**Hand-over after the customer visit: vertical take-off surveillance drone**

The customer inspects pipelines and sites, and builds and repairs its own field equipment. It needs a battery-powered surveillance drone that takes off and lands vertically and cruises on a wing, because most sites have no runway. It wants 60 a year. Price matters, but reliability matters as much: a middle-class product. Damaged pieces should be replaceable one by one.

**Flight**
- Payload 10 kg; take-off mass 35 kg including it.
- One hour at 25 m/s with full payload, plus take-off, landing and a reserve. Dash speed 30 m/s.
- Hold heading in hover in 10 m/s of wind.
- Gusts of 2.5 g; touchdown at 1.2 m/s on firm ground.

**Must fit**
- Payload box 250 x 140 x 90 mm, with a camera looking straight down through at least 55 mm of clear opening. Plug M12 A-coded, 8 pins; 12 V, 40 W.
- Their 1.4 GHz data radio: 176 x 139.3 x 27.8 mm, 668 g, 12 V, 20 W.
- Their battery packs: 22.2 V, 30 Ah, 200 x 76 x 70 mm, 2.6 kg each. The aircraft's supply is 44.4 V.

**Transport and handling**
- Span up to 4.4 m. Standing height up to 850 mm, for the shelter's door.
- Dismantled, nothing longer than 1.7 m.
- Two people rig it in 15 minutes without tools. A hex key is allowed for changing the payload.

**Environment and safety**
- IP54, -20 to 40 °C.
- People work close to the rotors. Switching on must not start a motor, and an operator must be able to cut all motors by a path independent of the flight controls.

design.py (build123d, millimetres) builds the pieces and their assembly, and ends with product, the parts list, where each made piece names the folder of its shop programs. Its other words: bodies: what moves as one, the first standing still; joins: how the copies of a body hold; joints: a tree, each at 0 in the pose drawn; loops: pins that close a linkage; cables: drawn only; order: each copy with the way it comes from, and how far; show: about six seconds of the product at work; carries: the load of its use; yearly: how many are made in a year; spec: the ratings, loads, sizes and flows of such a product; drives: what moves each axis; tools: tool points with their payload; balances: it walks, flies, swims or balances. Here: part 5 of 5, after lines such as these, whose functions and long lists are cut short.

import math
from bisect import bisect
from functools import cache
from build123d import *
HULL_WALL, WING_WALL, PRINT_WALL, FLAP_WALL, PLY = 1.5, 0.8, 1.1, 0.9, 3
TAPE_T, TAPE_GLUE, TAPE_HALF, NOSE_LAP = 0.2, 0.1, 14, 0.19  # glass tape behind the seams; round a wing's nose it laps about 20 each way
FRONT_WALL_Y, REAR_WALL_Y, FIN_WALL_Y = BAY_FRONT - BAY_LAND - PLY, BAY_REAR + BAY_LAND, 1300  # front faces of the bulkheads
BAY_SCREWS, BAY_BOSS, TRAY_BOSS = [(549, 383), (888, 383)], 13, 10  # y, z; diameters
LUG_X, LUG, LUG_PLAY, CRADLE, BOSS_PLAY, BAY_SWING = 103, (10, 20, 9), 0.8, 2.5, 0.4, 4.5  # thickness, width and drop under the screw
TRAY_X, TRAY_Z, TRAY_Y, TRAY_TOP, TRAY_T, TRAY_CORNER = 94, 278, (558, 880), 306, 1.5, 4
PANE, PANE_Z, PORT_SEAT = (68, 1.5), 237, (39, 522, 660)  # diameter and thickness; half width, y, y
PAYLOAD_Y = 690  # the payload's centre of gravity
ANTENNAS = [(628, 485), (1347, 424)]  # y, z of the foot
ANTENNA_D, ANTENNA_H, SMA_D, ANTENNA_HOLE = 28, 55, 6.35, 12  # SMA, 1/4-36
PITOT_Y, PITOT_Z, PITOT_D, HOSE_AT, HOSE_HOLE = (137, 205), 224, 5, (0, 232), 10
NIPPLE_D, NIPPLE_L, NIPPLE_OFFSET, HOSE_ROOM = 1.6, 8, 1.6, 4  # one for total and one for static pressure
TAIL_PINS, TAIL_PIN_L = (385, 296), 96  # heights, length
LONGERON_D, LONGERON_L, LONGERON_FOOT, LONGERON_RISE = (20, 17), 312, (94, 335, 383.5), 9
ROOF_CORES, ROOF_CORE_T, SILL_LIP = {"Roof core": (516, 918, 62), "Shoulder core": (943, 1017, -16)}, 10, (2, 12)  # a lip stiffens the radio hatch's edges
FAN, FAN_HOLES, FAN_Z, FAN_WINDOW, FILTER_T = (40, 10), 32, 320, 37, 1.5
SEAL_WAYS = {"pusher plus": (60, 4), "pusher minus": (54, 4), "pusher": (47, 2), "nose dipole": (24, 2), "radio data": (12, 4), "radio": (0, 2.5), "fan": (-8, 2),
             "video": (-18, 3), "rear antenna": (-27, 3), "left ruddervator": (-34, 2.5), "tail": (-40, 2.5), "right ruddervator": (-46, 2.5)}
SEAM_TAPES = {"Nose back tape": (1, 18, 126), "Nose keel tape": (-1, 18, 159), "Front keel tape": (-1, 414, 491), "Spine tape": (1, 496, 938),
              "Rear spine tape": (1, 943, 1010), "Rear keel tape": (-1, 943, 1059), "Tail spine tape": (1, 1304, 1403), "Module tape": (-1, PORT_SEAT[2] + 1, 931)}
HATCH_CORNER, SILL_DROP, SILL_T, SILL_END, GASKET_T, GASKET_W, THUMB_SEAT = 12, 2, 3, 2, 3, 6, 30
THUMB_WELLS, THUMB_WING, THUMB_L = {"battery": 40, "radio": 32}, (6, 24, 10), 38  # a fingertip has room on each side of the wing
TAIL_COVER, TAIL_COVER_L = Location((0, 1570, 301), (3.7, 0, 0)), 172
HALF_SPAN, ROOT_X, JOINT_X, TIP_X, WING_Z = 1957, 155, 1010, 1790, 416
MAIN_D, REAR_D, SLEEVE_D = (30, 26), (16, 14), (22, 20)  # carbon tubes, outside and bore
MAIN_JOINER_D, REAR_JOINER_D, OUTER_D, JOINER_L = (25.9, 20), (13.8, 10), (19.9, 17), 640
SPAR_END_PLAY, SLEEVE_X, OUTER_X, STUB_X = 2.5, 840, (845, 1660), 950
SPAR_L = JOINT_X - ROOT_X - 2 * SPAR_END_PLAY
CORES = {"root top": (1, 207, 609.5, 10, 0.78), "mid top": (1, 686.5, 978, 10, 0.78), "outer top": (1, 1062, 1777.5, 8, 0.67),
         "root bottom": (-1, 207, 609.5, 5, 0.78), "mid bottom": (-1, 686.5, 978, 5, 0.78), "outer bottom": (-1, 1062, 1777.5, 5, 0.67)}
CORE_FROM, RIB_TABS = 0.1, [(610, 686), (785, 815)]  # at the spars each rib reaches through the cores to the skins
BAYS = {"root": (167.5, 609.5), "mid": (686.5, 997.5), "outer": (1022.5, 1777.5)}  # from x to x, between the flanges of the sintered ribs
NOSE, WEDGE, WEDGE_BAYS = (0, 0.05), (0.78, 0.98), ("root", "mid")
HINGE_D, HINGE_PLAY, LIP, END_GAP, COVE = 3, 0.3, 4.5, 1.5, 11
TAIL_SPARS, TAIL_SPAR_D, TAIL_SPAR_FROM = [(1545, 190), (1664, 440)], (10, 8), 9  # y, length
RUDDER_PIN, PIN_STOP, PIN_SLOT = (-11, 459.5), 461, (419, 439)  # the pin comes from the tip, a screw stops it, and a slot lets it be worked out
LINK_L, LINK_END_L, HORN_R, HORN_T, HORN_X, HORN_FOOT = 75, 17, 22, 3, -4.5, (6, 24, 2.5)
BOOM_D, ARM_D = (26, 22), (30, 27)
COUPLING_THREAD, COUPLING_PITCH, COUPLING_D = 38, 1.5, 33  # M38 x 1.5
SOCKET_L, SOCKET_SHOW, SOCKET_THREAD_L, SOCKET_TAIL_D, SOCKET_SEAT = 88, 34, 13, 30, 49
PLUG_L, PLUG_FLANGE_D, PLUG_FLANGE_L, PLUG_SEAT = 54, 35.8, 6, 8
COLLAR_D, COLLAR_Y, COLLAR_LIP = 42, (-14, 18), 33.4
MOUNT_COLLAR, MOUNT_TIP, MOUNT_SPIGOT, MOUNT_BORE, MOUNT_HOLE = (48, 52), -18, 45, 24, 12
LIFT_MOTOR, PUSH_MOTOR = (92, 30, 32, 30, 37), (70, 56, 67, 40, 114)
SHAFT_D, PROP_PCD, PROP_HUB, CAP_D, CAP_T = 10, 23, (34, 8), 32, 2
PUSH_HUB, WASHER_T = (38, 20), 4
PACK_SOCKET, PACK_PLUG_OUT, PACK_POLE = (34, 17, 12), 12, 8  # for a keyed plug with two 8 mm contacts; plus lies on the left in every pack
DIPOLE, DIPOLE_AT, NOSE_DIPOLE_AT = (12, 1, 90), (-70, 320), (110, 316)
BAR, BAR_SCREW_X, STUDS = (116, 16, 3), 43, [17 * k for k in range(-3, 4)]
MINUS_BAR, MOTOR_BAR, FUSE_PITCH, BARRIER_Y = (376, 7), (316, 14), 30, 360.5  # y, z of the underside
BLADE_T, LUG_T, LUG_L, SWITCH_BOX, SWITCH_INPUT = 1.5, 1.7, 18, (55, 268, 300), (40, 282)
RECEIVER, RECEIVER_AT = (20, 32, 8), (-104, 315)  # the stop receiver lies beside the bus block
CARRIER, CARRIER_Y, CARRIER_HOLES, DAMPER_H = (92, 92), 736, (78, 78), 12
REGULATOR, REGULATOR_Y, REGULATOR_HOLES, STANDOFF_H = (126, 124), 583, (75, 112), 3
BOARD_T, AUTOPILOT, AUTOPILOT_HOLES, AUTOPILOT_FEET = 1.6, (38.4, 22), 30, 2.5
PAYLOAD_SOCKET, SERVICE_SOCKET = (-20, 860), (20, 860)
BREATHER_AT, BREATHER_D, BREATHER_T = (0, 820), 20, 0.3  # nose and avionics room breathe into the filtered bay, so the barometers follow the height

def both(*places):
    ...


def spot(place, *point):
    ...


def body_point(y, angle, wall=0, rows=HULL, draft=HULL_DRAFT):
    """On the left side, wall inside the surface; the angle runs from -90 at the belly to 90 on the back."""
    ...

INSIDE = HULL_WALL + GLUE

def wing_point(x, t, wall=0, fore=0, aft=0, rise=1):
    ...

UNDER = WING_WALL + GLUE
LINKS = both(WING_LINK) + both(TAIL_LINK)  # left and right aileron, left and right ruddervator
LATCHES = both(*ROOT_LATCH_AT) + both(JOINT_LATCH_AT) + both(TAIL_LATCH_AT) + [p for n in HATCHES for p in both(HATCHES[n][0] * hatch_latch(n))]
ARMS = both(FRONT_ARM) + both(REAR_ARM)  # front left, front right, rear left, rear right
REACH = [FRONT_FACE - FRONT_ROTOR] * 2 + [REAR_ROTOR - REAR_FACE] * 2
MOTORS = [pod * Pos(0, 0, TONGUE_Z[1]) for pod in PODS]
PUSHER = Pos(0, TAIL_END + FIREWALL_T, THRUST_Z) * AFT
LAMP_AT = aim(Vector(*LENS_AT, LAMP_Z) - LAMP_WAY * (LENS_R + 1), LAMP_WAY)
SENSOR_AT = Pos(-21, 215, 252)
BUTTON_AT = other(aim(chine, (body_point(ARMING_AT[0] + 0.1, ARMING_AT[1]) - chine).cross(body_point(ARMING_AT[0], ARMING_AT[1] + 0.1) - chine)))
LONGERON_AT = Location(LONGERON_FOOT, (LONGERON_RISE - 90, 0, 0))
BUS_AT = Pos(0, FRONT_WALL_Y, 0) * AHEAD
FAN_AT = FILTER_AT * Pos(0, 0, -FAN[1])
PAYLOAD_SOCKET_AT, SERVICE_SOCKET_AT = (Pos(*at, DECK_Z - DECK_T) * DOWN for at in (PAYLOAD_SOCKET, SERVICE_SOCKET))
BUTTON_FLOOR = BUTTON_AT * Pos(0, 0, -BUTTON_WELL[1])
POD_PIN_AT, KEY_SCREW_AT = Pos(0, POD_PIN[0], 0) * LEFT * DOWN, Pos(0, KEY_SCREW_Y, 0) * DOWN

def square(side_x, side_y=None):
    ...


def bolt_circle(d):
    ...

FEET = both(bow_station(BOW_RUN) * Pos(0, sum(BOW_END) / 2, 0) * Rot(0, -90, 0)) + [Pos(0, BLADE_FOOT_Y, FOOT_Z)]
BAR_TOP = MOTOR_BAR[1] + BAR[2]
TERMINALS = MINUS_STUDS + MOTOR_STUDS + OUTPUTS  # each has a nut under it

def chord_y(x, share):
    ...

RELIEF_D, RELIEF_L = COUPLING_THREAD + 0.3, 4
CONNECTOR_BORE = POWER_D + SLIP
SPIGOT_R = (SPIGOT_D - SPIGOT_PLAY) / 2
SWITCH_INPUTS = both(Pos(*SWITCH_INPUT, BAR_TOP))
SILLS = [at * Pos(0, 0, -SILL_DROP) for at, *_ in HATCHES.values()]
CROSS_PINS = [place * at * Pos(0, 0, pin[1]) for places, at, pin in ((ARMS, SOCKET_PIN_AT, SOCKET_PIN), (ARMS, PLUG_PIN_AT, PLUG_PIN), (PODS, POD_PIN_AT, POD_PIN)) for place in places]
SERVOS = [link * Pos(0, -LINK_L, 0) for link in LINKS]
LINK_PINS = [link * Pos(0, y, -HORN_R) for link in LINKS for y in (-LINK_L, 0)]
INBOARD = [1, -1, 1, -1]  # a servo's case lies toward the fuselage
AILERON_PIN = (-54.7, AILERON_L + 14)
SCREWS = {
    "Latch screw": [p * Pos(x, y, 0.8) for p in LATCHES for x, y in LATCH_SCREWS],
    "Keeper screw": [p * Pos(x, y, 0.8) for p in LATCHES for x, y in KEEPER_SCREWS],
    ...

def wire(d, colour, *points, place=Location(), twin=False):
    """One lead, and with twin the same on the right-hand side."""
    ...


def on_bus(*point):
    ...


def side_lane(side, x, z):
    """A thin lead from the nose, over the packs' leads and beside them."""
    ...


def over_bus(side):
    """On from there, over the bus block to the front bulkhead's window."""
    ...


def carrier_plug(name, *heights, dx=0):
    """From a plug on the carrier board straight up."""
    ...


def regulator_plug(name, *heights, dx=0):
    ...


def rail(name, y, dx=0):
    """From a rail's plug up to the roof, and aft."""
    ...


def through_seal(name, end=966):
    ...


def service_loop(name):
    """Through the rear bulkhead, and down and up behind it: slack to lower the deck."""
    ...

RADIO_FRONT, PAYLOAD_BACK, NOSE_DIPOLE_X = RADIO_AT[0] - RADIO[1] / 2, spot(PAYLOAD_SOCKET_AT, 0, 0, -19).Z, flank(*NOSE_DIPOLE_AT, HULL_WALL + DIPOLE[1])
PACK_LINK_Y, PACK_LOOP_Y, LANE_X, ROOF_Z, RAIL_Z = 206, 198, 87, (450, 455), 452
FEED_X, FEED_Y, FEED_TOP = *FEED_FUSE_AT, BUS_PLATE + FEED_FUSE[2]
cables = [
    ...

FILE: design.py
    *wire(2, "black", on_bus(FEED_X, MINUS_BAR[0] + 4.5, 11.2), on_bus(FEED_X, 409, 11.2), *regulator_plug("feed", 430, dx=-2.5)[::-1], twin=True),
    *wire(2, "white", on_bus(25, 292, BAR_TOP), on_bus(25, 292, 24.5), on_bus(BAR_SCREW_X, 310, 24.5), on_bus(BAR_SCREW_X, 365, 24.5), on_bus(FEED_X - 1.5, 385, 22), on_bus(FEED_X - 1.5, 418, 22),
          (44, 540, 428), (15, 600, 432), (15, 630, 432), (15, 648, 448), *carrier_plug("switch", 448)[::-1]),
    *[lead for name in ("first 5 V", "second 5 V") for lead in wire(2.5, "red", *rail(name, 715), *carrier_plug(name, RAIL_Z - 8)[::-1])],
    *wire(3, "red", *rail("payload", 700), (4, 790, RAIL_Z), (-4, 815, 440), *[(PAYLOAD_SOCKET[0] + 1.6, PAYLOAD_SOCKET[1], z) for z in (438, PAYLOAD_BACK)]),
    *wire(3, "blue", *[(PAYLOAD_SOCKET[0] - 1.6, PAYLOAD_SOCKET[1], z) for z in (PAYLOAD_BACK, 432)], *service_loop("video"), (-8, 1034, 356), (-6, RADIO_FRONT, 356)),
    *wire(2.5, "red", *rail("radio", 700, 1.5), (-6, 740, RAIL_Z + 5), (-6, 835, RAIL_Z + 5), (0, 880, 444), *service_loop("radio"), (0, 1030, 384), (0, RADIO_FRONT, 384)),
    *wire(2, "red", *rail("radio", 700, -1.5), (-9, 740, RAIL_Z + 5), (-9, 835, RAIL_Z + 5), (-8, 880, 444),
          *through_seal("fan", FAN_AT.position.Y - 1), (SEAL_WAYS["fan"][0], FAN_AT.position.Y - 1, FAN_Z + FAN[0] / 2)),
    *wire(4, "blue", *carrier_plug("radio", 444), (14, 860, 444), *service_loop("radio data"), (6, 1036, 398), (6, RADIO_FRONT, 398)),
    *wire(2, "black", *[(-6, RADIO_FRONT - dy, DIPOLE_AT[1]) for dy in (0, 15)], *[(DIPOLE_AT[0], REAR_WALL_Y + PLY + dy, DIPOLE_AT[1]) for dy in (25, DIPOLE[1])]),
    *wire(2, "black", *[(x, y, NOSE_DIPOLE_AT[1]) for y in NOSE_DIPOLE_AT[:1] for x in (NOSE_DIPOLE_X, NOSE_DIPOLE_X - 14)], *side_lane(1, 85.5, 315), *over_bus(1), (43, 540, 412),
          (62, 580, 412), (62, 880, 412), *through_seal("nose dipole"), *[(6, RADIO_FRONT - dy, DIPOLE_AT[1]) for dy in (15, 0)]),
    *wire(2, "grey", *carrier_plug("service", 437), *[(*SERVICE_SOCKET, z) for z in (437, spot(SERVICE_SOCKET_AT, 0, 0, -12).Z)]),
    *wire(2, "grey", *regulator_plug("feeds", 423), (-30, 600, 426), (-30, 630, 426), (-30, 648, 448), *carrier_plug("feeds", 448)[::-1]),
    *wire(3, "black", (0, ANTENNAS[0][0], ANTENNAS[0][1] - 12), (0, ANTENNAS[0][0], 460), *carrier_plug("front antenna", 460)[::-1]),
    *wire(3, "black", *carrier_plug("rear antenna", 440), (-27, 840, 440), (-27, 880, 440), *service_loop("rear antenna"), (-26, 1040, 380), (-26, 1280, 374), (0, ANTENNAS[1][0], 374), (0, ANTENNAS[1][0], ANTENNAS[1][1] - 12)),
    *[lead for side in (1, -1) for lead in
      wire(3, "yellow", *[spot(BUTTON_FLOOR, 2.5 * side, 0, z) for z in (-20, -34)], *side_lane(side, 91.5, 313), (side * 94, 478, 287.5), on_bus(side * SWITCH_BOX[0], 287.5, 14))],
    *wire(2, "yellow", *[(RECEIVER_AT[0], y, RECEIVER[2] / 2) for y in (RECEIVER_AT[1] - RECEIVER[1] / 2, 283)], (-88, 283, 14), (-SWITCH_BOX[0], 283, 14), place=BUS_AT),
    *wire(2, "grey", spot(SENSOR_AT, -4, -12, 5), spot(SENSOR_AT, -4, -35, 5), (-60, 178, 318), *side_lane(-1, 85.5, 315), *over_bus(-1), (-44, 540, 428),
          (-15, 600, 432), (-15, 630, 432), (-15, 648, 448), *carrier_plug("airspeed", 448)[::-1]),
    # the hoses for total and static pressure
    *[hose for way, y in ((-1, -1), (1, -6)) for hose in
      wire(3, "clear", (0, PITOT_Y[1] + 1, PITOT_Z + way * NIPPLE_OFFSET), *[(0, HOSE_AT[1] - 1.7 * way, z) for z in (PITOT_Z + way * NIPPLE_OFFSET, 282)], spot(SENSOR_AT, 3, y, 30), spot(SENSOR_AT, 3, y, 11))],
]

# ================================================================ the product
GREY, UP, FORE, BACK = "#bcc3ca paint", [0, 0, 1], [0, -1, 0], [0, 1, 0]
SIDES = ("Left", "Right")


def made(material, finish, *names):
    return {name: {"folder": name.lower().replace(" ", "_"), "material": material, "finish": finish} for name in names}


def handed(*names):
    return [f"{side} {name}" for name in names for side in SIDES]


def bought(name, material, finish, grams, **more):
    return {"bought": name, "material": material, "finish": finish, "grams": round(grams, 1), **more}


def carbon(sizes, length, finish="black plastic"):
    name = f"carbon fibre tube {sizes[0]} x {sizes[1]}" if sizes[1] else f"carbon fibre rod {sizes[0]}"
    return bought(f"{name}, {length:.0f} long", "carbon fibre", finish, 1.55e-3 * math.pi / 4 * (sizes[0] ** 2 - sizes[1] ** 2) * length)


def rigid_foam(kind, thick, width, length):
    return bought(f"PMI foam {kind} 32 kg/m3, {thick:.0f} thick, {width:.0f} x {length:.0f}", "rigid PMI", "white plastic", 0.032e-3 * thick * width * length)


def foam_core(name):
    _, x0, x1, thick, end = CORES[name]
    return rigid_foam("core", thick, chord_y((x0 + x1) / 2, end) - chord_y((x0 + x1) / 2, CORE_FROM), x1 - x0)


def foam_profile(bay, shares):
    """By its mean thickness."""
    x0, x1 = BAYS[bay]
    x, places = (x0 + x1) / 2, [math.sqrt(shares[0] + (shares[1] - shares[0]) * (k + 0.5) / 8) for k in range(8)]
    thick = sum(wing_point(x, t, UNDER).Z - wing_point(x, -t, UNDER).Z for t in places) / len(places)
    return rigid_foam("profile", thick, chord_y(x, shares[1]) - chord_y(x, shares[0]), x1 - x0)


def roof_foam(name):
    y0, y1, edge = ROOF_CORES[name]
    points = [body_point((y0 + y1) / 2, edge + (90 - edge) * k / 6, INSIDE + ROOF_CORE_T / 2) for k in range(7)]
    return rigid_foam("core", ROOF_CORE_T, 2 * sum((b - a).length for a, b in zip(points, points[1:])), y1 - y0)


def glass_tape(width, length):
    return bought(f"glass fibre tape {width} wide, {length:.0f} long, laid in epoxy", "glass fibre", "white plastic", 1.6e-3 * TAPE_T * width * length)


def thread(d, pitch, a, b, male=False):
    return {"male": male, "d": d, "pitch": pitch, "from": list(a), "to": list(b)}


def tapped(d, pitch, places, z0, z1):
    return [thread(d, pitch, (x, y, z0), (x, y, z1)) for x, y in places]


LIFT = "brushless outrunner motor 8318, 170 KV, 12S, 3.5 kW, 155 N with 26 inch at 6000 rpm"
PUSH = "brushless outrunner motor 6240, 180 KV, 12S, 3.3 kW"
SERVO = "digital wing servo 15 mm, steel gears, sealed, 7.4 V, 2.4 N m"
LATCH = "recessed draw latch 50 x 15, stainless, 200 N, sprung bail with 1.5 take-up"
BALL_LINK = "ball link M3"
POWER_JOINT = "sealed blind-mate connector 20 mm with keyway, floating removable crimp contacts, 2 x 80 A (150 A peak) and 4 signal"
SIGNAL_JOINT = "sealed blind-mate connector 12 mm with keyway, floating removable crimp contacts, 8 x 5 A"
FAN_UNIT = "axial fan 40 x 40 x 10, 12 V 1 W, 11 m3/h"
PAYLOAD_JOINT = "circular connector M12 A, 8 pins, panel, front mount, 30 V, 2 A"
pieces = {
    **made("ASA", GREY, *handed("fuselage shell", "module shell", "inner top skin", "root bottom skin", "mid bottom skin", "outer top skin", "outer bottom skin")),
    **made("PA12", GREY, "Battery hatch", "Radio hatch", "Chin cover", "Ventral fin", "Tail cone", "Tail cover", "Motor pod", "Battery sill", "Radio sill", "Tail frame", "Button seat",
           *handed("wing root", "root rib", "joint rib", "outer rib", "boom saddle", "wing servo cover", "wing tip", "inner aileron", "outer aileron",
                   "tail panel", "ruddervator", "tail servo cover", "module liner")),
    **made("PA12", "white plastic", "Leg saddle", "Chin frame", "Radio seat", "Fin seat", "Bus block", "Bus cover", "Deck sill", *handed("side frame", "servo frame")),
    **made("PA12", "black paint", "Foot", "Front antenna base", "Rear antenna base", "Port seat"),
    **made("resin", "clear", *handed("tip lens")),
    **made("plywood", "plywood", "Front bulkhead", "Rear bulkhead", "Fin bulkhead", "Battery floor", "Battery stop", "Battery spacer", "Module front wall", "Module rear wall",
           "Rib 1", "Rib 2", "Rib 3", "Rib 4", "Rib 5", "Aileron web"),
    **made("foam", "black foam", "Battery gasket", "Radio gasket", "Deck gasket", "Cable seal"),
    **made("aluminium 7075-T6", "black anodised", "Front bow", "Rear leg", "Motor mount"),
    **made("aluminium 7075-T6", "aluminium", "Boom tube"),
    **made("aluminium 6061-T6", "aluminium", "Boom socket", "Horn", "Propeller washer"),
    **made("aluminium 6061-T6", "black anodised", "Arm plug", "Lock collar", "Firewall", "Propeller cap"),
    **made("aluminium 5052-H32", "aluminium", "Deck", "Payload tray"),
    **made("copper", "tin", "Bus bar"),
    **made("FR4", "green", "Carrier board", "Regulator board"),
    "Main joiner": carbon(MAIN_JOINER_D, JOINER_L), "Rear joiner": carbon(REAR_JOINER_D, JOINER_L),
    "Main spar": carbon(MAIN_D, SPAR_L), "Rear spar": carbon(REAR_D, SPAR_L),
    "Spar sleeve": carbon(SLEEVE_D, JOINT_X - SLEEVE_X - 1), "Outer spar": carbon(OUTER_D, OUTER_X[1] - OUTER_X[0]),
    "Locating tube": carbon(REAR_JOINER_D, TAIL_PIN_L), "Longeron": carbon(LONGERON_D, LONGERON_L),
    **{piece: foam_core(name) for name in CORES for piece in handed(f"{name} core")},
    **{piece: foam_profile(bay, NOSE) for bay in BAYS for piece in handed(f"{bay} nose")},
    **{piece: foam_profile(bay, WEDGE) for bay in WEDGE_BAYS for piece in handed(f"{bay} wedge")},
    **{piece: glass_tape(40, x1 - x0) for bay, (x0, x1) in BAYS.items() for piece in handed(f"{bay} tape")},
    **{name: glass_tape(2 * TAPE_HALF, y1 - y0) for name, (_, y0, y1) in SEAM_TAPES.items()},
    **{name: roof_foam(name) for name in ROOF_CORES},
    "Tail stub": carbon(TAIL_SPAR_D, TAIL_SPARS[0][1]), "Tail spar": carbon(TAIL_SPAR_D, TAIL_SPARS[1][1]),
    "Front arm": carbon(ARM_D, REACH[0] - PLUG_SEAT - MOUNT_COLLAR[1], GREY), "Rear arm": carbon(ARM_D, REACH[2] - PLUG_SEAT - MOUNT_COLLAR[1], GREY),
    "Aileron pin": carbon((HINGE_D, 0), AILERON_PIN[1] - AILERON_PIN[0]), "Ruddervator pin": carbon((HINGE_D, 0), RUDDER_PIN[1] - RUDDER_PIN[0]),
    "Lift motor base": bought(LIFT, "aluminium", "black anodised", 60, threads=tapped(4, 0.7, bolt_circle(LIFT_MOTOR[3]), 0, 7.5)),
    "Lift motor stator": bought(LIFT, "copper on silicon steel", "copper", 260),
    "Lift motor bearing": bought(LIFT, "bearing steel", "steel", 10),
    "Lift motor bell": bought(LIFT, "aluminium, steel and magnets", "black anodised", 170, threads=tapped(3, 0.5, bolt_circle(PROP_PCD), LIFT_MOTOR[2], LIFT_MOTOR[2] - 7)),
    "Pusher motor base": bought(PUSH, "aluminium", "black anodised", 60, threads=tapped(4, 0.7, bolt_circle(PUSH_MOTOR[3]), 0, 7.5)),
    "Pusher motor stator": bought(PUSH, "copper on silicon steel", "copper", 300),
    "Pusher motor bearing": bought(PUSH, "bearing steel", "steel", 10),
    "Pusher motor bell": bought(PUSH, "aluminium, steel and magnets", "black anodised", 220, threads=[thread(SHAFT_D, 1.5, (0, 0, PUSH_MOTOR[4]), (0, 0, PUSH_MOTOR[2] + PUSH_HUB[1]), True)]),
    "Clockwise propeller": bought("carbon propeller 26 x 8.5 inch, CW", "carbon fibre", "#4a4b52 plastic", 70),
    "Anticlockwise propeller": bought("carbon propeller 26 x 8.5 inch, CCW", "carbon fibre", "#4a4b52 plastic", 70),
    "Pusher propeller": bought("wooden pusher propeller 22 x 12 inch", "beech", "#dcae7c paint", 95),
    "Motor controller": bought("brushless motor controller 120 A, 14S, potted, with current limit", "aluminium", "black anodised", 65),
    "Pusher controller": bought("brushless motor controller 120 A, 14S, potted, with current limit and shrouded heat sink", "aluminium", "black anodised", 90),
    "Servo case": bought(SERVO, "aluminium", "black anodised", 40),
    "Servo arm": bought(SERVO, "aluminium", "aluminium", 4, threads=[thread(3, 0.5, (HORN_X + HORN_T / 2, 0, -HORN_R), (HORN_X - HORN_T / 2, 0, -HORN_R))]),
    "Link ball": bought(BALL_LINK, "brass", "nickel", 0.5),
    "Link end": bought(BALL_LINK, "PA6", "black plastic", 0.6, threads=[thread(3, 0.5, (0, LINK_END_L, 0), (0, 8, 0))]),
    "Push rod": {"bought": f"ROD M3x{LINK_L - 20}"}, "Jam nut": {"bought": "ISO4035 M3"},
    "Latch base": bought(LATCH, "stainless steel", "stainless steel", 2.8), "Latch lever": bought(LATCH, "stainless steel", "stainless steel", 4.5),
    "Latch keeper": bought("keeper for draw latch 50 x 15, stainless", "stainless steel", "stainless steel", 2.1),
    "Thumb screw": bought(f"wing screw M4 x {THUMB_L} with hexagon socket and captive sealing washer", "stainless steel", "stainless steel", 15,
                          threads=[thread(4, 0.7, (0, 0, -THUMB_SEAT + 2), (0, 0, -THUMB_L), True)]),
    "Power socket": bought(f"{POWER_JOINT}, socket", "PA6-GF30", "yellow plastic", 8),
    "Power plug": bought(f"{POWER_JOINT}, plug", "PA6-GF30", "yellow plastic", 8),
    "Signal socket": bought(f"{SIGNAL_JOINT}, socket", "PA6-GF30", "black plastic", 3),
    "Signal plug": bought(f"{SIGNAL_JOINT}, plug", "PA6-GF30", "black plastic", 3),
    "Battery": bought("lithium-ion battery 6S 22.2 V 30 Ah with protection and thermistor", "lithium-ion cells", "#27425f plastic", 2600),
    "Pack plug": bought("keyed anti-spark plug, two 8 mm contacts, 8 AWG, 120 A (250 A peak), with precharge resistor", "PA6", "yellow plastic", 14),
    "Short strap": bought("hook-and-loop band 20 x 550", "fabric", "black fabric", 9), "Long strap": bought("hook-and-loop band 20 x 700", "fabric", "black fabric", 12),
    "Main switch": bought("solid-state anti-spark main switch 60 V 400 A (500 A peak) with current sensor, three hold inputs, two stop inputs and a start input, without whose pulse it stays open", "aluminium", "black anodised", 110,
                          threads=tapped(5, 0.8, [(at.position.X, at.position.Y) for at in SWITCH_INPUTS], BAR_TOP, BAR_TOP - 7.5)),
    "Stop receiver": bought("coded remote stop receiver 868 MHz, 60 V, with pulsed start and stop outputs and its own antenna", "ABS", "black plastic", 10),
    "Fuse": bought("bolt-down fuse 58 V 80 A", "copper", "tin", 4),
    "Feed fuse": bought("blade fuse 58 V 7.5 A in its holder", "PA6", "black plastic", 5),
    "Motor lug": bought("crimp ring lug M5, 10 AWG", "copper", "tin", 2), "Pack lug": bought("crimp ring lug M5, 8 AWG", "copper", "tin", 3),
    "Payload socket": bought(PAYLOAD_JOINT, "brass", "nickel", 21.1, threads=[thread(16, 1.5, (0, 0, 0), (0, 0, -15), True)]),
    "Payload socket nut": bought("panel nut M16 x 1.5", "brass", "nickel", 2.8, threads=tapped(16, 1.5, [(0, 0)], 0, 3)),
    "Service socket": bought("circular connector M8 A, 4 pins, panel, front mount, IP67 unmated", "brass", "nickel", 5, threads=[thread(8, 0.5, (0, 0, 0), (0, 0, -9), True)]),
    "Service socket nut": bought("panel nut M8 x 0.5", "brass", "nickel", 0.8, threads=tapped(8, 0.5, [(0, 0)], 0, 2.5)),
    "Gap filler": bought("thermal gap filler, two-part silicone, 3.5 W/m K, 8.6 ml", "silicone", "pink rubber", 26),
    "Breather": bought(f"self-adhesive vent disc {BREATHER_D}, water-repellent polyester mesh, 25 rayl, IP54", "PET", "black plastic", 0.1),
    "Bay seal": bought("self-adhesive hollow D sponge strip 6 x 6.2, EPDM, slip-coated, 1650 long, with four corner wedges", "foam", "black foam", 17),
    "Fan frame": bought(FAN_UNIT, "PBT", "black plastic", 9.9), "Fan rotor": bought(FAN_UNIT, "PBT", "black plastic", 6.8),
    "Port pane": bought(f"coated optical glass {PANE[0]} x {PANE[1]}", "glass", "clear", 13.6),
    "Fan filter": bought("mesh dust filter for a 40 mm fan", "PA6", "black plastic", 1.5),
    **{name: bought("open-cell filter pad 46 x 50", "foam", "black foam", 0.2) for name in ("Inlet filter", "Outlet filter")},
    "Disc spring": bought("conical spring washer 20 x 10.2 x 1.1, 1.55 high when free, set to 1500 N", "spring steel", "blackened steel", 2),
    **{name: bought("flexible self-adhesive dipole antenna 1.4 GHz, 12 x 90", "polyimide", "black plastic", 2) for name in ("Dipole", "Nose dipole")},
    "Autopilot": bought("autopilot module 5 V 3 W, three inertial sensors, two barometers, compass, 2 x 16 socket at 1.27", "aluminium", "orange anodised", 35, threads=tapped(2.5, 0.45, square(AUTOPILOT_HOLES), 0, 6)),
    "Damper": bought("silicone gel damper 9 x 12, 1.5 N/mm, two tapped holes M3", "silicone", "black rubber", 1.8, threads=tapped(3, 0.5, [(0, 0)], 0, 5) + tapped(3, 0.5, [(0, 0)], DAMPER_H, DAMPER_H - 5)),
    "Standoff": bought("hexagon standoff M3 x 3, threaded through, 5.5 across flats, brass", "brass", "brass", 0.5, threads=tapped(3, 0.5, [(0, 0)], 0, STANDOFF_H)),
    "Radio": bought("data and video radio 1.4 GHz, 12 V 20 W", "aluminium", "black anodised", 668),
    "Antenna": bought("helical multi-band satellite antenna 28 x 55, SMA, with a SAW filter ahead of its amplifier, 60 dB at 1.4 GHz", "ABS", "black plastic", 20, threads=tapped(SMA_D, 0.706, [(0, 0)], 0, 7)),
    "Antenna socket": bought("SMA socket", "brass", "gold", 4, threads=[thread(SMA_D, 0.706, (0, 0, 6), (0, 0, 0), True)]),
    "Pitot tube": bought("pitot-static tube 5 x 68 with two 1.6 nipples", "aluminium", "aluminium", 4),
    "Airspeed sensor": bought("differential airspeed sensor 5 V, 1 psi, two ports", "ABS", "black plastic", 8),
    "Arming button": bought("arming push button 12 mm, latching, two poles, 2 A, IP67 with its seal", "stainless steel", "stainless steel", 8, threads=[thread(12, 0.75, (0, 0, 0), (0, 0, -12), True)]),
    "Button nut": bought("panel nut M12 x 0.75", "brass", "nickel", 1, threads=tapped(12, 0.75, [(0, 0)], 0, -2)),
    "Red lamp": bought("LED position lamp 7.4 V 1 W, red", "PC", "red plastic", 2), "Green lamp": bought("LED position lamp 7.4 V 1 W, green", "PC", "green plastic", 2),
    "Arm dowel": {"bought": "ISO2338 3x14"}, "Cross pin": {"bought": "ISO2338 3x8"}, "Propeller nut": {"bought": "ISO7040 M10"}, "Collar ring": {"bought": "ORING 33x1.5"},
    **{name: {"bought": size, "finish": "stainless steel"} for size, names in {
        "TAPPING 2.2x6.5": ["Latch screw", "Keeper screw", "Cover screw", "Tail servo cover screw", "Servo screw", "Controller screw", "Switch screw", "Bus cover screw"],
        "TAPPING 2.2x9.5": ["Chin screw", "Tail cover screw", "Stop screw"],
        "TAPPING 2.9x9.5": ["Bar screw", "Radio screw"],
        "ISO4026 M3x3": ["Key screw"],
        "ISO7380 M3x5": ["Post screw", "Board screw", "Deck screw"],
        "ISO7380 M3x8": ["Firewall screw"],
        "ISO7380 M3x10": ["Link screw", "Leg screw", "Standoff screw"],
        "ISO7380 M3x30": ["Long tray screw"], "ISO7380 M3x25": ["Middle tray screw"], "ISO7380 M3x20": ["Short tray screw", "Fan screw"], "ISO10511 M3": ["Tray nut", "Fan nut", "Board nut"],
        "ISO7380 M4x16": ["Fin bolt"], "ISO7380 M4x20": ["Module screw"],
        "ISO7380 M5x8": ["Switch bolt"], "ISO7380 M5x10": ["Terminal bolt"], "ISO4032 M5": ["Terminal nut"],
        "ISO7380 M5x16": ["Bow bolt"],
        "ISO4762 M2.5x6": ["Autopilot screw"],
        "ISO4762 M3x16": ["Propeller screw"],
        "ISO4762 M4x10": ["Pusher screw"],
        "ISO4762 M4x14": ["Motor screw"],
    }.items() for name in names},
    "Bow insert": {"bought": "INSERT M5x8"}, "Deck insert": {"bought": "INSERT M3x4"}, **{name: {"bought": "INSERT M4x8"} for name in ("Module insert", "Fin insert", "Hatch insert")},
}
pieces["Boom socket"]["threads"] = [thread(COUPLING_THREAD, COUPLING_PITCH, (0, 0, 0), (0, -SOCKET_THREAD_L, 0), True)]
pieces["Arm plug"]["threads"] = [thread(3, 0.5, spot(KEY_SCREW_AT, 0, 0, SPIGOT_R), spot(KEY_SCREW_AT, 0, 0, CONNECTOR_BORE / 2))]
pieces["Lock collar"]["threads"] = [thread(COUPLING_THREAD, COUPLING_PITCH, (0, COLLAR_Y[0], 0), (0, PLUG_FLANGE_L - RELIEF_L, 0))]

joins, bodies, joints, loops, drives = [], {"frame": []}, [], [], []


def n(name, *numbers):
    return [f"{name}-{k}" for k in numbers or (1,)]


def glue(first, *others):
    joins.extend([first, second, "glue"] for second in others)


def heading(place, *way):
    return [round(v, 5) for v in spot(place, *way) - place.position]


def put(names, way=None, travel=300):
    names = [names] if isinstance(names, str) else names
    return {"put": names, "from": way, "travel": travel} if way else {"put": names}


def screw_in(name, first=0, count=None, travel=45):
    """Steps for a run of screws or inserts, those of one direction together."""
    steps = {}
    for k, seat in list(enumerate(SCREWS[name], 1))[first:first + count if count else None]:
        steps.setdefault(tuple(heading(seat, 0, 0, 1)), []).append(f"{name}-{k}")
    return [put(names, list(way), travel) for way, names in steps.items()]


def group(name, *steps):
    return {"group": name, "steps": list(steps)}


def hinge(name, on, place, way, members, span=None):
    bodies[name] = members
    joints.append({"name": name, "type": "hinge", "on": on, "moves": name, "at": list(place.position), "axis": heading(place, *way), **({"range": [-span, span]} if span else {})})


def cross_pins(*numbers):
    return [put(f"Cross pin-{k}", heading(CROSS_PINS[k - 1], 0, 0, 1), 30) for k in numbers]


def latch_steps(*numbers):
    steps = []
    for k in numbers:
        at = LATCHES[k - 1]
        steps += [put(f"Latch keeper-{k}", heading(at, 0, 0, 1), 40), *screw_in("Keeper screw", 2 * k - 2, 2),
                  {"put": n("Latch base", k) + n("Latch lever", k), "path": [heading(at, 0, -1.6, 0), heading(at, 0, 0, 40)]}, *screw_in("Latch screw", 2 * k - 2, 2)]
    return steps


def linkage_steps(k, name, flap, span, cover, screws):
    """Servo k with its rod and horn: a parallelogram, so the surface turns as the servo does."""
    link, way, a, b = LINKS[k - 1], INBOARD[k - 1], 2 * k - 1, 2 * k
    hinge(f"{name} servo", "frame", SERVOS[k - 1], (1, 0, 0), n("Servo arm", k) + n("Link screw", a) + n("Link ball", a), span)
    hinge(f"{name} rod", f"{name} servo", LINK_PINS[a - 1], (1, 0, 0), n("Link end", a, b) + n("Jam nut", a, b) + n("Push rod", k))
    hinge(name, "frame", link, (1, 0, 0), flap + n("Horn", k) + n("Link screw", b) + n("Link ball", b))
    loops.append({"between": [f"{name} rod", name], "at": list(LINK_PINS[b - 1].position), "axis": heading(link, 1, 0, 0)})
    drives.append({"joint": f"{name} servo", "by": n("Servo case", k) + n("Servo arm", k), "rated": 0.8, "peak": 2.4, "speed": 400})
    glue(f"Horn-{k}", flap[0])
    out, down, count = heading(link, way, 0, 0), heading(link, 0, 0, -1), len(SCREWS[screws]) // 2
    ends = [put(names, heading(link, 0, toward, 0), 30) for end, toward in ((a, -1), (b, 1))
            for names in (n("Jam nut", end), n("Link end", end) + n("Link ball", end))]
    return [group(f"{name} rod", put(f"Push rod-{k}"), *ends),
            group(f"{name} drive", put(n("Servo case", k) + n("Servo arm", k)), put(f"@{name} rod", out, 30), *screw_in("Link screw", a - 1, 1),
                  put(f"Horn-{k}", down, 60), *screw_in("Link screw", b - 1, 1)),
            put(f"@{name} drive", down, 80), *screw_in("Servo screw", a - 1, 2), put(cover, down, 60), *screw_in(screws, count * (way < 0), count)]


def wing_steps(k):
    side, sign = SIDES[k - 1], (1, -1)[k - 1]
    out, inward, below, low = [sign, 0, 0], [-sign, 0, 0], [0, 0, -1], side.lower()
    top, root_skin, mid_skin, outer_top, outer_bottom, root, joint, outer, saddle, frame, cover, tip, lens, flap_1, flap_2 = (f"{side} {name}-1" for name in (
        "inner top skin", "root bottom skin", "mid bottom skin", "outer top skin", "outer bottom skin", "root rib", "joint rib", "outer rib", "boom saddle",
        "servo frame", "wing servo cover", "wing tip", "tip lens", "inner aileron", "outer aileron"))
    rib_1, rib_2, rib_3, rib_4, rib_5, main, rear, sleeve_, spar, stub, web, pin, boom = (f"{name}-{k}" for name in (
        "Rib 1", "Rib 2", "Rib 3", "Rib 4", "Rib 5", "Main spar", "Rear spar", "Spar sleeve", "Outer spar", "Locating tube", "Aileron web", "Aileron pin", "Boom tube"))
    lamp, hinge_line = ("Red lamp-1", "Green lamp-1")[k - 1], LINKS[k - 1]
    noses, tapes, top_cores, bottom_cores = ([f"{side} {bay} {kind}-1" for bay in BAYS] for kind in ("nose", "tape", "top core", "bottom core"))
    wedges, taped = [f"{side} {bay} wedge-1" for bay in WEDGE_BAYS], [f"{low} {bay} nose" for bay in BAYS]
    for nose, tape, top_core, bottom_core, above, under, ribs in zip(noses, tapes, top_cores, bottom_cores, (top, top, outer_top), (root_skin, mid_skin, outer_bottom),
                                                                     ((rib_1, rib_2), (rib_3,), (rib_4, rib_5))):
        glue(nose, *ribs)
        glue(tape, nose, above, under)
        glue(top_core, above, *ribs)
        glue(bottom_core, under, *ribs)
    for wedge, under in zip(wedges, (root_skin, mid_skin)):
        glue(wedge, top, under)
    glue(saddle, main, rear)
    glue(sleeve_, joint)
    glue(top, root, rib_1, rib_2, saddle, rib_3, joint)
    glue(root_skin, root, rib_1, rib_2, saddle)
    glue(mid_skin, saddle, rib_3, joint)
    glue(top, root_skin, mid_skin)
    glue(outer_top, outer_bottom)
    glue(root, *n("Power plug", k, k + 7), f"Signal plug-{k}")
    glue(joint, f"Signal socket-{k + 3}")
    glue(saddle, boom)
    for arm in (k, k + 2):
        glue(f"Boom socket-{arm}", boom, saddle, f"Power socket-{arm + 3}", f"Cross pin-{arm}")
    glue(outer, spar, stub, f"Signal plug-{k + 3}")
    for skin in (outer_top, outer_bottom):
        glue(skin, outer, rib_4, rib_5, web, frame, tip)
    glue(tip, lens, lamp)
    glue(flap_1, flap_2)
    lamp_way = heading(both(LAMP_AT)[k - 1], 0, 0, 1)
    return [*[group(name, put(nose), put(tape, FORE, 30)) for name, nose, tape in zip(taped, noses, tapes)],
            group(f"{low} inner wing", put(saddle), put([main, rear], out, 900), put(rib_2, inward, 400), put(rib_1, inward, 250), put(root, inward, 80), put(rib_3, out, 200),
                  put(sleeve_, out, 200), put(joint, out, 60), put(n("Power plug", k, k + 7) + n("Signal plug", k), inward, 30), put(f"Signal socket-{k + 3}", out, 30),
                  put(boom, FORE, 450), put(f"Boom socket-{k}", FORE, 80), put(f"Boom socket-{k + 2}", BACK, 80),
                  put(f"Power socket-{k + 3}", FORE, 70), put(f"Power socket-{k + 5}", BACK, 70), *cross_pins(k, k + 2), *[put(f"@{name}", FORE, 60) for name in taped[:2]],
                  put(bottom_cores[:2], below, 80), put(top_cores[:2], UP, 80), put([root_skin, mid_skin], below, 80), put(wedges, UP, 80), put(top, UP, 80)),
            group(f"{low} aileron", put(flap_1), put(flap_2, heading(hinge_line, sign, 0, 0), 20)),
            group(f"{low} outer wing", put(spar), put(outer, out, 700), put(rib_4, out, 500), put(rib_5, out, 60), put(stub, inward, 60), put(f"Signal plug-{k + 3}", inward, 30),
                  put(web, BACK, 120), put(f"@{taped[2]}", FORE, 60), put(bottom_cores[2], below, 60), put(outer_bottom, below, 60), put(frame, UP, 60), put(tip, UP, 60),
                  put(top_cores[2], UP, 60), put(outer_top, UP, 60),
                  put(lamp, lamp_way, 60), put(lens, lamp_way, 60), put(f"@{low} aileron", heading(hinge_line, 0, 1, 0), 120), put(pin, heading(hinge_line, -sign, 0, 0), 1000),
                  *linkage_steps(k, f"{low} aileron", [flap_1, flap_2], 20, cover, "Cover screw")),
            put(f"@{low} inner wing", out, 200), put(f"@{low} outer wing", out, 200), *latch_steps(2 * k - 1, 2 * k, k + 4)]


def tail_panel_steps(k):
    side, sign, link = SIDES[k - 1], (1, -1)[k - 1], LINKS[k + 1]
    panel, flap, low = f"{side} tail panel-1", f"{side} ruddervator-1", side.lower()
    for spar in n("Tail stub", k) + n("Tail spar", k):
        glue(spar, "Tail cone-1", panel)
    glue(panel, "Tail cone-1")
    return [group(f"{low} tail", put(panel), put(flap, BACK, 100), put(f"Ruddervator pin-{k}", heading(link, sign, 0, 0), 560), *screw_in("Stop screw", k - 1, 1),
                  *linkage_steps(k + 2, f"{low} ruddervator", [flap], 25, f"{side} tail servo cover-1", "Tail servo cover screw")),
            put(n("Tail stub", k) + n("Tail spar", k), heading(link, sign, 0, 0), 90), put(f"@{low} tail", heading(link, sign, 0, 0), 450)]


def tail_steps():
    motor = n("Pusher motor base") + n("Pusher motor stator") + n("Pusher motor bearing", 1, 2) + n("Pusher motor bell")
    # Anticlockwise seen from behind, so that the propeller's drag tightens its nut
    hinge("pusher", "frame", PUSHER, (0, 0, 1), n("Pusher motor bell") + n("Pusher propeller") + n("Propeller washer") + n("Disc spring") + n("Propeller nut"))
    drives.append({"joint": "pusher", "by": n("Pusher motor base") + n("Pusher motor bell"), "rated": 2.5, "peak": 4, "speed": 7500 * 6})
    glue("Tail cone-1", *n("Locating tube", 3, 4), "Power plug-3", "Signal plug-3")
    below = heading(TAIL_COVER, 0, 0, -1)
    return [group("pusher drive", put(motor), put("Firewall-1", FORE, 40), *screw_in("Pusher screw")),
            group("tail", put("Tail cone-1"), put(n("Locating tube", 3, 4) + n("Power plug", 3) + n("Signal plug", 3), FORE, 60), *tail_panel_steps(1), *tail_panel_steps(2),
                  put("@pusher drive", BACK, 40), *screw_in("Firewall screw"), put("Tail cover-1", below, 40), *screw_in("Tail cover screw"),
                  put("Pusher controller-1", below, 40), *screw_in("Controller screw", 8, 2),
                  put("Pusher propeller-1", BACK, 60), put("Propeller washer-1", BACK, 40), put("Disc spring-1", BACK, 40), put("Propeller nut-1", BACK, 40)),
            put("@tail", BACK, 80), *latch_steps(7, 8)]


ROTOR_NAMES = ("front left rotor", "front right rotor", "rear left rotor", "rear right rotor")


def arm_steps(k):
    name, arm = ROTOR_NAMES[k - 1], ARMS[k - 1]
    tube_ = ("Front arm-1", "Front arm-2", "Rear arm-1", "Rear arm-2")[k - 1]
    prop = ("Clockwise propeller-1", "Anticlockwise propeller-1", "Anticlockwise propeller-2", "Clockwise propeller-2")[k - 1]
    motor = n("Lift motor base", k) + n("Lift motor stator", k) + n("Lift motor bearing", 2 * k - 1, 2 * k) + n("Lift motor bell", k)
    hinge(name, "frame", MOTORS[k - 1], (0, 0, -1 if k in (1, 4) else 1), [motor[-1], prop, f"Propeller cap-{k}", *n("Propeller screw", *range(4 * k - 3, 4 * k + 1))])
    drives.append({"joint": name, "by": [motor[0], motor[-1]], "rated": 3.2, "peak": 5, "speed": 6000 * 6})
    glue(f"Arm plug-{k}", tube_, f"Arm dowel-{k}", f"Power plug-{k + 3}", f"Cross pin-{k + 4}")
    glue(f"Motor mount-{k}", f"Cross pin-{k + 8}")
    glue(tube_, f"Motor mount-{k}", f"Motor pod-{k}")
    out, inward, up, below = (heading(arm, *way) for way in ((0, 1, 0), (0, -1, 0), (0, 0, 1), (0, 0, -1)))
    return [group(f"{name} collar", put(f"Lock collar-{k}"), put(f"Collar ring-{k}", out, 20)),
            group(f"{name} arm", put(f"Arm plug-{k}"), put(n("Arm dowel", k) + n("Power plug", k + 3), inward, 50), *screw_in("Key screw", k - 1, 1),
                  put(tube_, out, 60), *cross_pins(k + 4), put(f"@{name} collar", out, REACH[k - 1]),
                  put(f"Motor mount-{k}", out, 60), put(f"Motor pod-{k}", out, 130), *cross_pins(k + 8), put(motor, up, 50), *screw_in("Motor screw", 4 * k - 4, 4),
                  put(f"Motor controller-{k}", below, 30), *screw_in("Controller screw", 2 * k - 2, 2),
                  put(prop, up, 40), put(f"Propeller cap-{k}", up, 20), *screw_in("Propeller screw", 4 * k - 4, 4)),
            put(f"@{name} arm", out, 60)]


STRAPPED = {"Short strap": n("Battery", 1, 2), "Long strap": n("Battery", 3, 4)}


def fuselage_steps():
    left, right, below = [1, 0, 0], [-1, 0, 0], [0, 0, -1]
    frames = [f"{name}-1" for name in ("Front bulkhead", "Rear bulkhead", "Fin bulkhead", "Tail frame", "Battery stop", "Leg saddle", "Battery sill", "Radio sill", "Chin frame", "Radio seat", "Fin seat")]
    tapes, axis = [f"{name}-1" for name in SEAM_TAPES], heading(LONGERON_AT, 0, 0, -1)
    for k, side in enumerate(SIDES, 1):
        glue(f"Longeron-{k}", "Leg saddle-1", "Front bulkhead-1", f"{side} side frame-1")
        glue(f"{side} fuselage shell-1", *frames, *tapes[:-1], "Roof core-1", "Shoulder core-1", f"{side} side frame-1", f"{side} wing root-1", "Front antenna base-1", "Rear antenna base-1")
        glue(f"{side} side frame-1", "Front bulkhead-1", "Rear bulkhead-1", "Main joiner-1", "Rear joiner-1", *n("Deck sill", 1, 2), "Bay seal-1")
        glue(f"Deck sill-{k}", frames[k - 1])
        glue(f"Battery spacer-{k}", "Battery floor-1", "Front bulkhead-1")
        glue(f"{side} wing root-1", "Main joiner-1", "Rear joiner-1", *n("Power socket", k, k + 7), f"Signal socket-{k}")
        glue(f"{side} module shell-1", "Module front wall-1", "Module rear wall-1", f"{side} module liner-1", "Port seat-1", tapes[-1])
        glue("Front bow-1", f"Foot-{k}")
        joins.extend([f"Module insert-{i}", f"{side} side frame-1", "press"] for i in (2 * k - 1, 2 * k))
        joins.extend([[f"Deck insert-{i}", f"{side} side frame-1", "press"] for i in range(5 * k - 4, 5 * k + 1)] + [[f"Deck insert-{k + 10}", f"Deck sill-{k}", "press"]])
    # All inserts are knurled, and melted in
    joins.extend([f"{name}-{k}", seat, "press"] for name, seat in (("Bow insert", "Leg saddle-1"), ("Fin insert", "Fin seat-1")) for k in range(1, 5))
    joins.extend([["Hatch insert-1", "Battery sill-1", "press"], ["Hatch insert-2", "Radio sill-1", "press"]])
    joins.extend([f"Pack plug-{k}", f"Battery-{k}", "press"] for k in range(1, 5))  # its sprung contacts grip
    for name, packs in STRAPPED.items():  # hook and loop
        joins.extend([loop, held, "tie"] for loop in n(name, 1, 2) for held in n("Battery floor") + packs)
    for first, *others in (("Left fuselage shell-1", "Right fuselage shell-1"), ("Left module shell-1", "Right module shell-1"), ("Bus block-1", "Front bulkhead-1", *n("Feed fuse", 1, 2)),
                           ("Battery floor-1", "Leg saddle-1", "Front bulkhead-1", "Battery stop-1"), ("Tail frame-1", "Power socket-3", "Signal socket-3"), ("Rear leg-1", "Foot-3"),
                           ("Front antenna base-1", "Antenna socket-1"), ("Rear antenna base-1", "Antenna socket-2"), ("Chin cover-1", "Pitot tube-1"), ("Right fuselage shell-1", "Button seat-1"),
                           ("Chin frame-1", "Airspeed sensor-1"), ("Battery sill-1", "Battery gasket-1"), ("Radio sill-1", "Radio gasket-1"), ("Deck-1", "Deck gasket-1", "Breather-1"),
                           ("Radio seat-1", "Outlet filter-1"), ("Port seat-1", "Port pane-1", "Inlet filter-1"), ("Deck-1", "Gap filler-1"), ("Left fuselage shell-1", "Nose dipole-1"),
                           ("Rear bulkhead-1", "Bay seal-1", "Cable seal-1", "Dipole-1"), ("Front bulkhead-1", "Bay seal-1", "Stop receiver-1"),
                           ("Roof core-1", "Spine tape-1"), ("Shoulder core-1", "Rear spine tape-1")):
        glue(first, *others)
    return [
        group("saddle", put("Leg saddle-1"), *screw_in("Bow insert")),
        group("fin seat", put("Fin seat-1"), *screw_in("Fin insert")),
        group("chin frame", put("Chin frame-1"), put("Airspeed sensor-1", UP, 30)),
        group("radio seat", put("Radio seat-1"), put("Outlet filter-1", UP, 30)),
        group("battery sill", put("Battery sill-1"), *screw_in("Hatch insert", 0, 1)),
        group("radio sill", put("Radio sill-1"), *screw_in("Hatch insert", 1, 1)),
        *[group(f"{side.lower()} frame", put(f"{side} side frame-1"), *screw_in("Module insert", 2 * k, 2), *screw_in("Deck insert", 5 * k, 5)) for k, side in enumerate(SIDES)],
        *[group(f"{end} sill", put(f"Deck sill-{k + 1}"), *screw_in("Deck insert", 10 + k, 1)) for k, end in enumerate(("front", "rear"))],
        group("fan", put("Rear bulkhead-1"), put(["Fan filter-1", "Cable seal-1", "Dipole-1"], BACK, 30), put(n("Fan frame") + n("Fan rotor"), BACK, 30), *screw_in("Fan screw"), *screw_in("Fan nut")),
        group("bus", put("Bus block-1"), put(n("Terminal nut", *range(1, len(TERMINALS) + 1)) + n("Feed fuse", 1, 2), FORE, 30), put(n("Bus bar", 1, 2), FORE, 30), *screw_in("Bar screw"),
              put("Main switch-1", FORE, 40), *screw_in("Switch screw"), put(n("Fuse", 1, 2, 3, 4, 5), FORE, 40), put(n("Motor lug", *range(1, 11)) + n("Pack lug", 1, 2, 3, 4), FORE, 40),
              *screw_in("Terminal bolt"), *screw_in("Switch bolt"), put("Bus cover-1", FORE, 40), *screw_in("Bus cover screw")),
        group("skeleton", put("Front bulkhead-1"), put("Stop receiver-1", FORE, 30), put("@left frame", BACK, 40), put("@right frame", BACK, 40), put("@front sill", below, 40), put("@rear sill", below, 40), put("@fan", BACK, 40),
              put(n("Longeron", 1, 2), axis, LONGERON_L), put("@saddle", axis, 120), put("Battery floor-1", UP, 240), put(n("Battery spacer", 1, 2), UP, 240), put("@bus", UP, 240)),
        put("Right fuselage shell-1"), put(frames[2:5], left), put("Button seat-1", heading(BUTTON_AT, 0, 0, -1), 40),
        put("Arming button-1", heading(BUTTON_AT, 0, 0, 1), 40), put("Button nut-1", heading(BUTTON_AT, 0, 0, -1), 40),
        *[put(f"@{name}", left) for name in ("skeleton", "fin seat", "chin frame", "radio seat", "battery sill", "radio sill")], put([tape for tape in tapes[:-1] if tape != "Rear spine tape-1"], left),
        group("shoulder", put("Shoulder core-1"), put("Rear spine tape-1", UP, 30)), put("@shoulder", left),
        group("left shell", put("Left fuselage shell-1"), put("Nose dipole-1", right, 100)), put("@left shell", left), put("Roof core-1", below, 250),
        put("Left wing root-1", left, 100), put("Right wing root-1", right, 100), put(["Main joiner-1", "Rear joiner-1"], left, 520),
        *[put(n("Power socket", k, k + 7) + n("Signal socket", k), way, 30) for k, way in ((1, left), (2, right))], put(["Power socket-3", "Signal socket-3"], BACK, 30),
        put(["Front antenna base-1", "Rear antenna base-1"], UP, 30), put(n("Antenna socket", 1, 2), UP, 30), put(n("Antenna", 1, 2), UP, 30),
        group("bow", put("Front bow-1"), *[put(f"Foot-{k}", heading(FEET[k - 1], 0, 0, -1), 30) for k in (1, 2)]), put("@bow", below, 60), *screw_in("Bow bolt"),
        put("Ventral fin-1", below, 40), *screw_in("Fin bolt"), put("Rear leg-1", below, 200), *screw_in("Leg screw"), put("Foot-3", below, 30),
        group("chin", put("Chin cover-1"), put("Pitot tube-1", FORE, 80)), put("@chin", below, 40), *screw_in("Chin screw"),
        group("pilot", put("Carrier board-1"), put("Autopilot-1", UP, 30), *screw_in("Autopilot screw")),
        group("deck", put("Deck-1"), put(["Deck gasket-1", "Breather-1"], UP, 30), put(["Payload socket-1", "Service socket-1"], below, 40),
              put(["Payload socket nut-1", "Service socket nut-1"], UP, 40), put(n("Damper", 1, 2, 3, 4) + n("Standoff", 1, 2, 3, 4), UP, 30), *screw_in("Post screw"), *screw_in("Standoff screw"),
              put("@pilot", UP, 40), *screw_in("Board screw"), put("Gap filler-1", UP, 30), put("Regulator board-1", UP, 40), *screw_in("Board nut")),
        put("@deck", below, 250), *screw_in("Deck screw"), put("Bay seal-1", below, 200), put("Radio-1", UP, 220), *screw_in("Radio screw", travel=200)]


def loading_steps():
    left = [1, 0, 0]
    return [
        group("port", put("Port seat-1"), put(["Port pane-1", "Inlet filter-1"], UP, 30)),
        group("module", put("Right module shell-1"), put(["Module front wall-1", "Module rear wall-1", "Module tape-1"], left), put("Right module liner-1", left),
              put("@port", left), put("Payload tray-1", left), put("Left module liner-1", left, 100), put("Left module shell-1", left, 200),
              *[step for name in ("Long tray screw", "Middle tray screw", "Short tray screw", "Tray nut") for step in screw_in(name)]),
        {"put": ["@module"], "turn": {"at": [-LUG_X, 0, BAY_SCREWS[0][1] + BAY_BOSS / 2], "axis": BACK, "angle": BAY_SWING}, "path": [[-CRADLE - 0.5, 0, 0], [0, 0, -200]]},
        *screw_in("Module screw"),
        *[step for name, packs in STRAPPED.items() for step in
          (*[put(pack, UP, 240) for pack in packs], {"put": n(name, 1, 2), "in_place": "threaded"})],
        *[{"put": n("Pack plug", k), "path": [[0, -PACK_SOCKET[2] - 2, 0], [0, 0, 240]]} for k in range(1, 5)],
        *[step for k, name in enumerate(("Battery", "Radio")) for step in
          (put(f"{name} gasket-1", heading(SILLS[k], 0, 0, 1), 100), put(f"{name} hatch-1", heading(SILLS[k], 0, 0, 1), 100), *screw_in("Thumb screw", k, 1, 60))],
        *latch_steps(9, 10, 11, 12)]


order = fuselage_steps() + wing_steps(1) + wing_steps(2) + tail_steps() + [step for k in (1, 2, 3, 4) for step in arm_steps(k)] + loading_steps()


def lift(turns):
    return {name: 360 * turns for name in ROTOR_NAMES}


def steer(roll, pitch, yaw):
    return {"left aileron servo": roll, "right aileron servo": -roll, "left ruddervator servo": pitch + yaw, "right ruddervator servo": pitch - yaw}

product = {
    "name": "VTOL fixed-wing surveillance drone", "yearly": 60,
    "pieces": pieces, "bodies": bodies, "joins": joins, "joints": joints, "loops": loops, "drives": drives, "cables": cables, "order": order,
    "tools": [{"on": "Payload tray-1", "at": [0, PAYLOAD_Y, TRAY_Z + 50], "payload_kg": 10}],
    "carries": [{"on": ["Payload tray-1"], "newtons": 98}],
    "balances": True,
    "show": [{"move": lift(4), "seconds": 1.3, "steady": True},
             {"move": {**lift(7), "pusher": 1080, **steer(0, 15, 0)}, "seconds": 1.1, "steady": True},
             {"move": {"pusher": 2520, **steer(20, 0, 25)}, "seconds": 1, "steady": True},
             {"move": {"pusher": 3960, **steer(-20, 0, -25)}, "seconds": 1.3, "steady": True},
             {"move": {**lift(11), "pusher": 4680, **steer(0, 0, 0)}, "seconds": 1.3, "steady": True}],
    "spec": {"size": [2 * HALF_SPAN, None, 750], "grams": 25000, "volts": 44.4, "ip": 54},
}
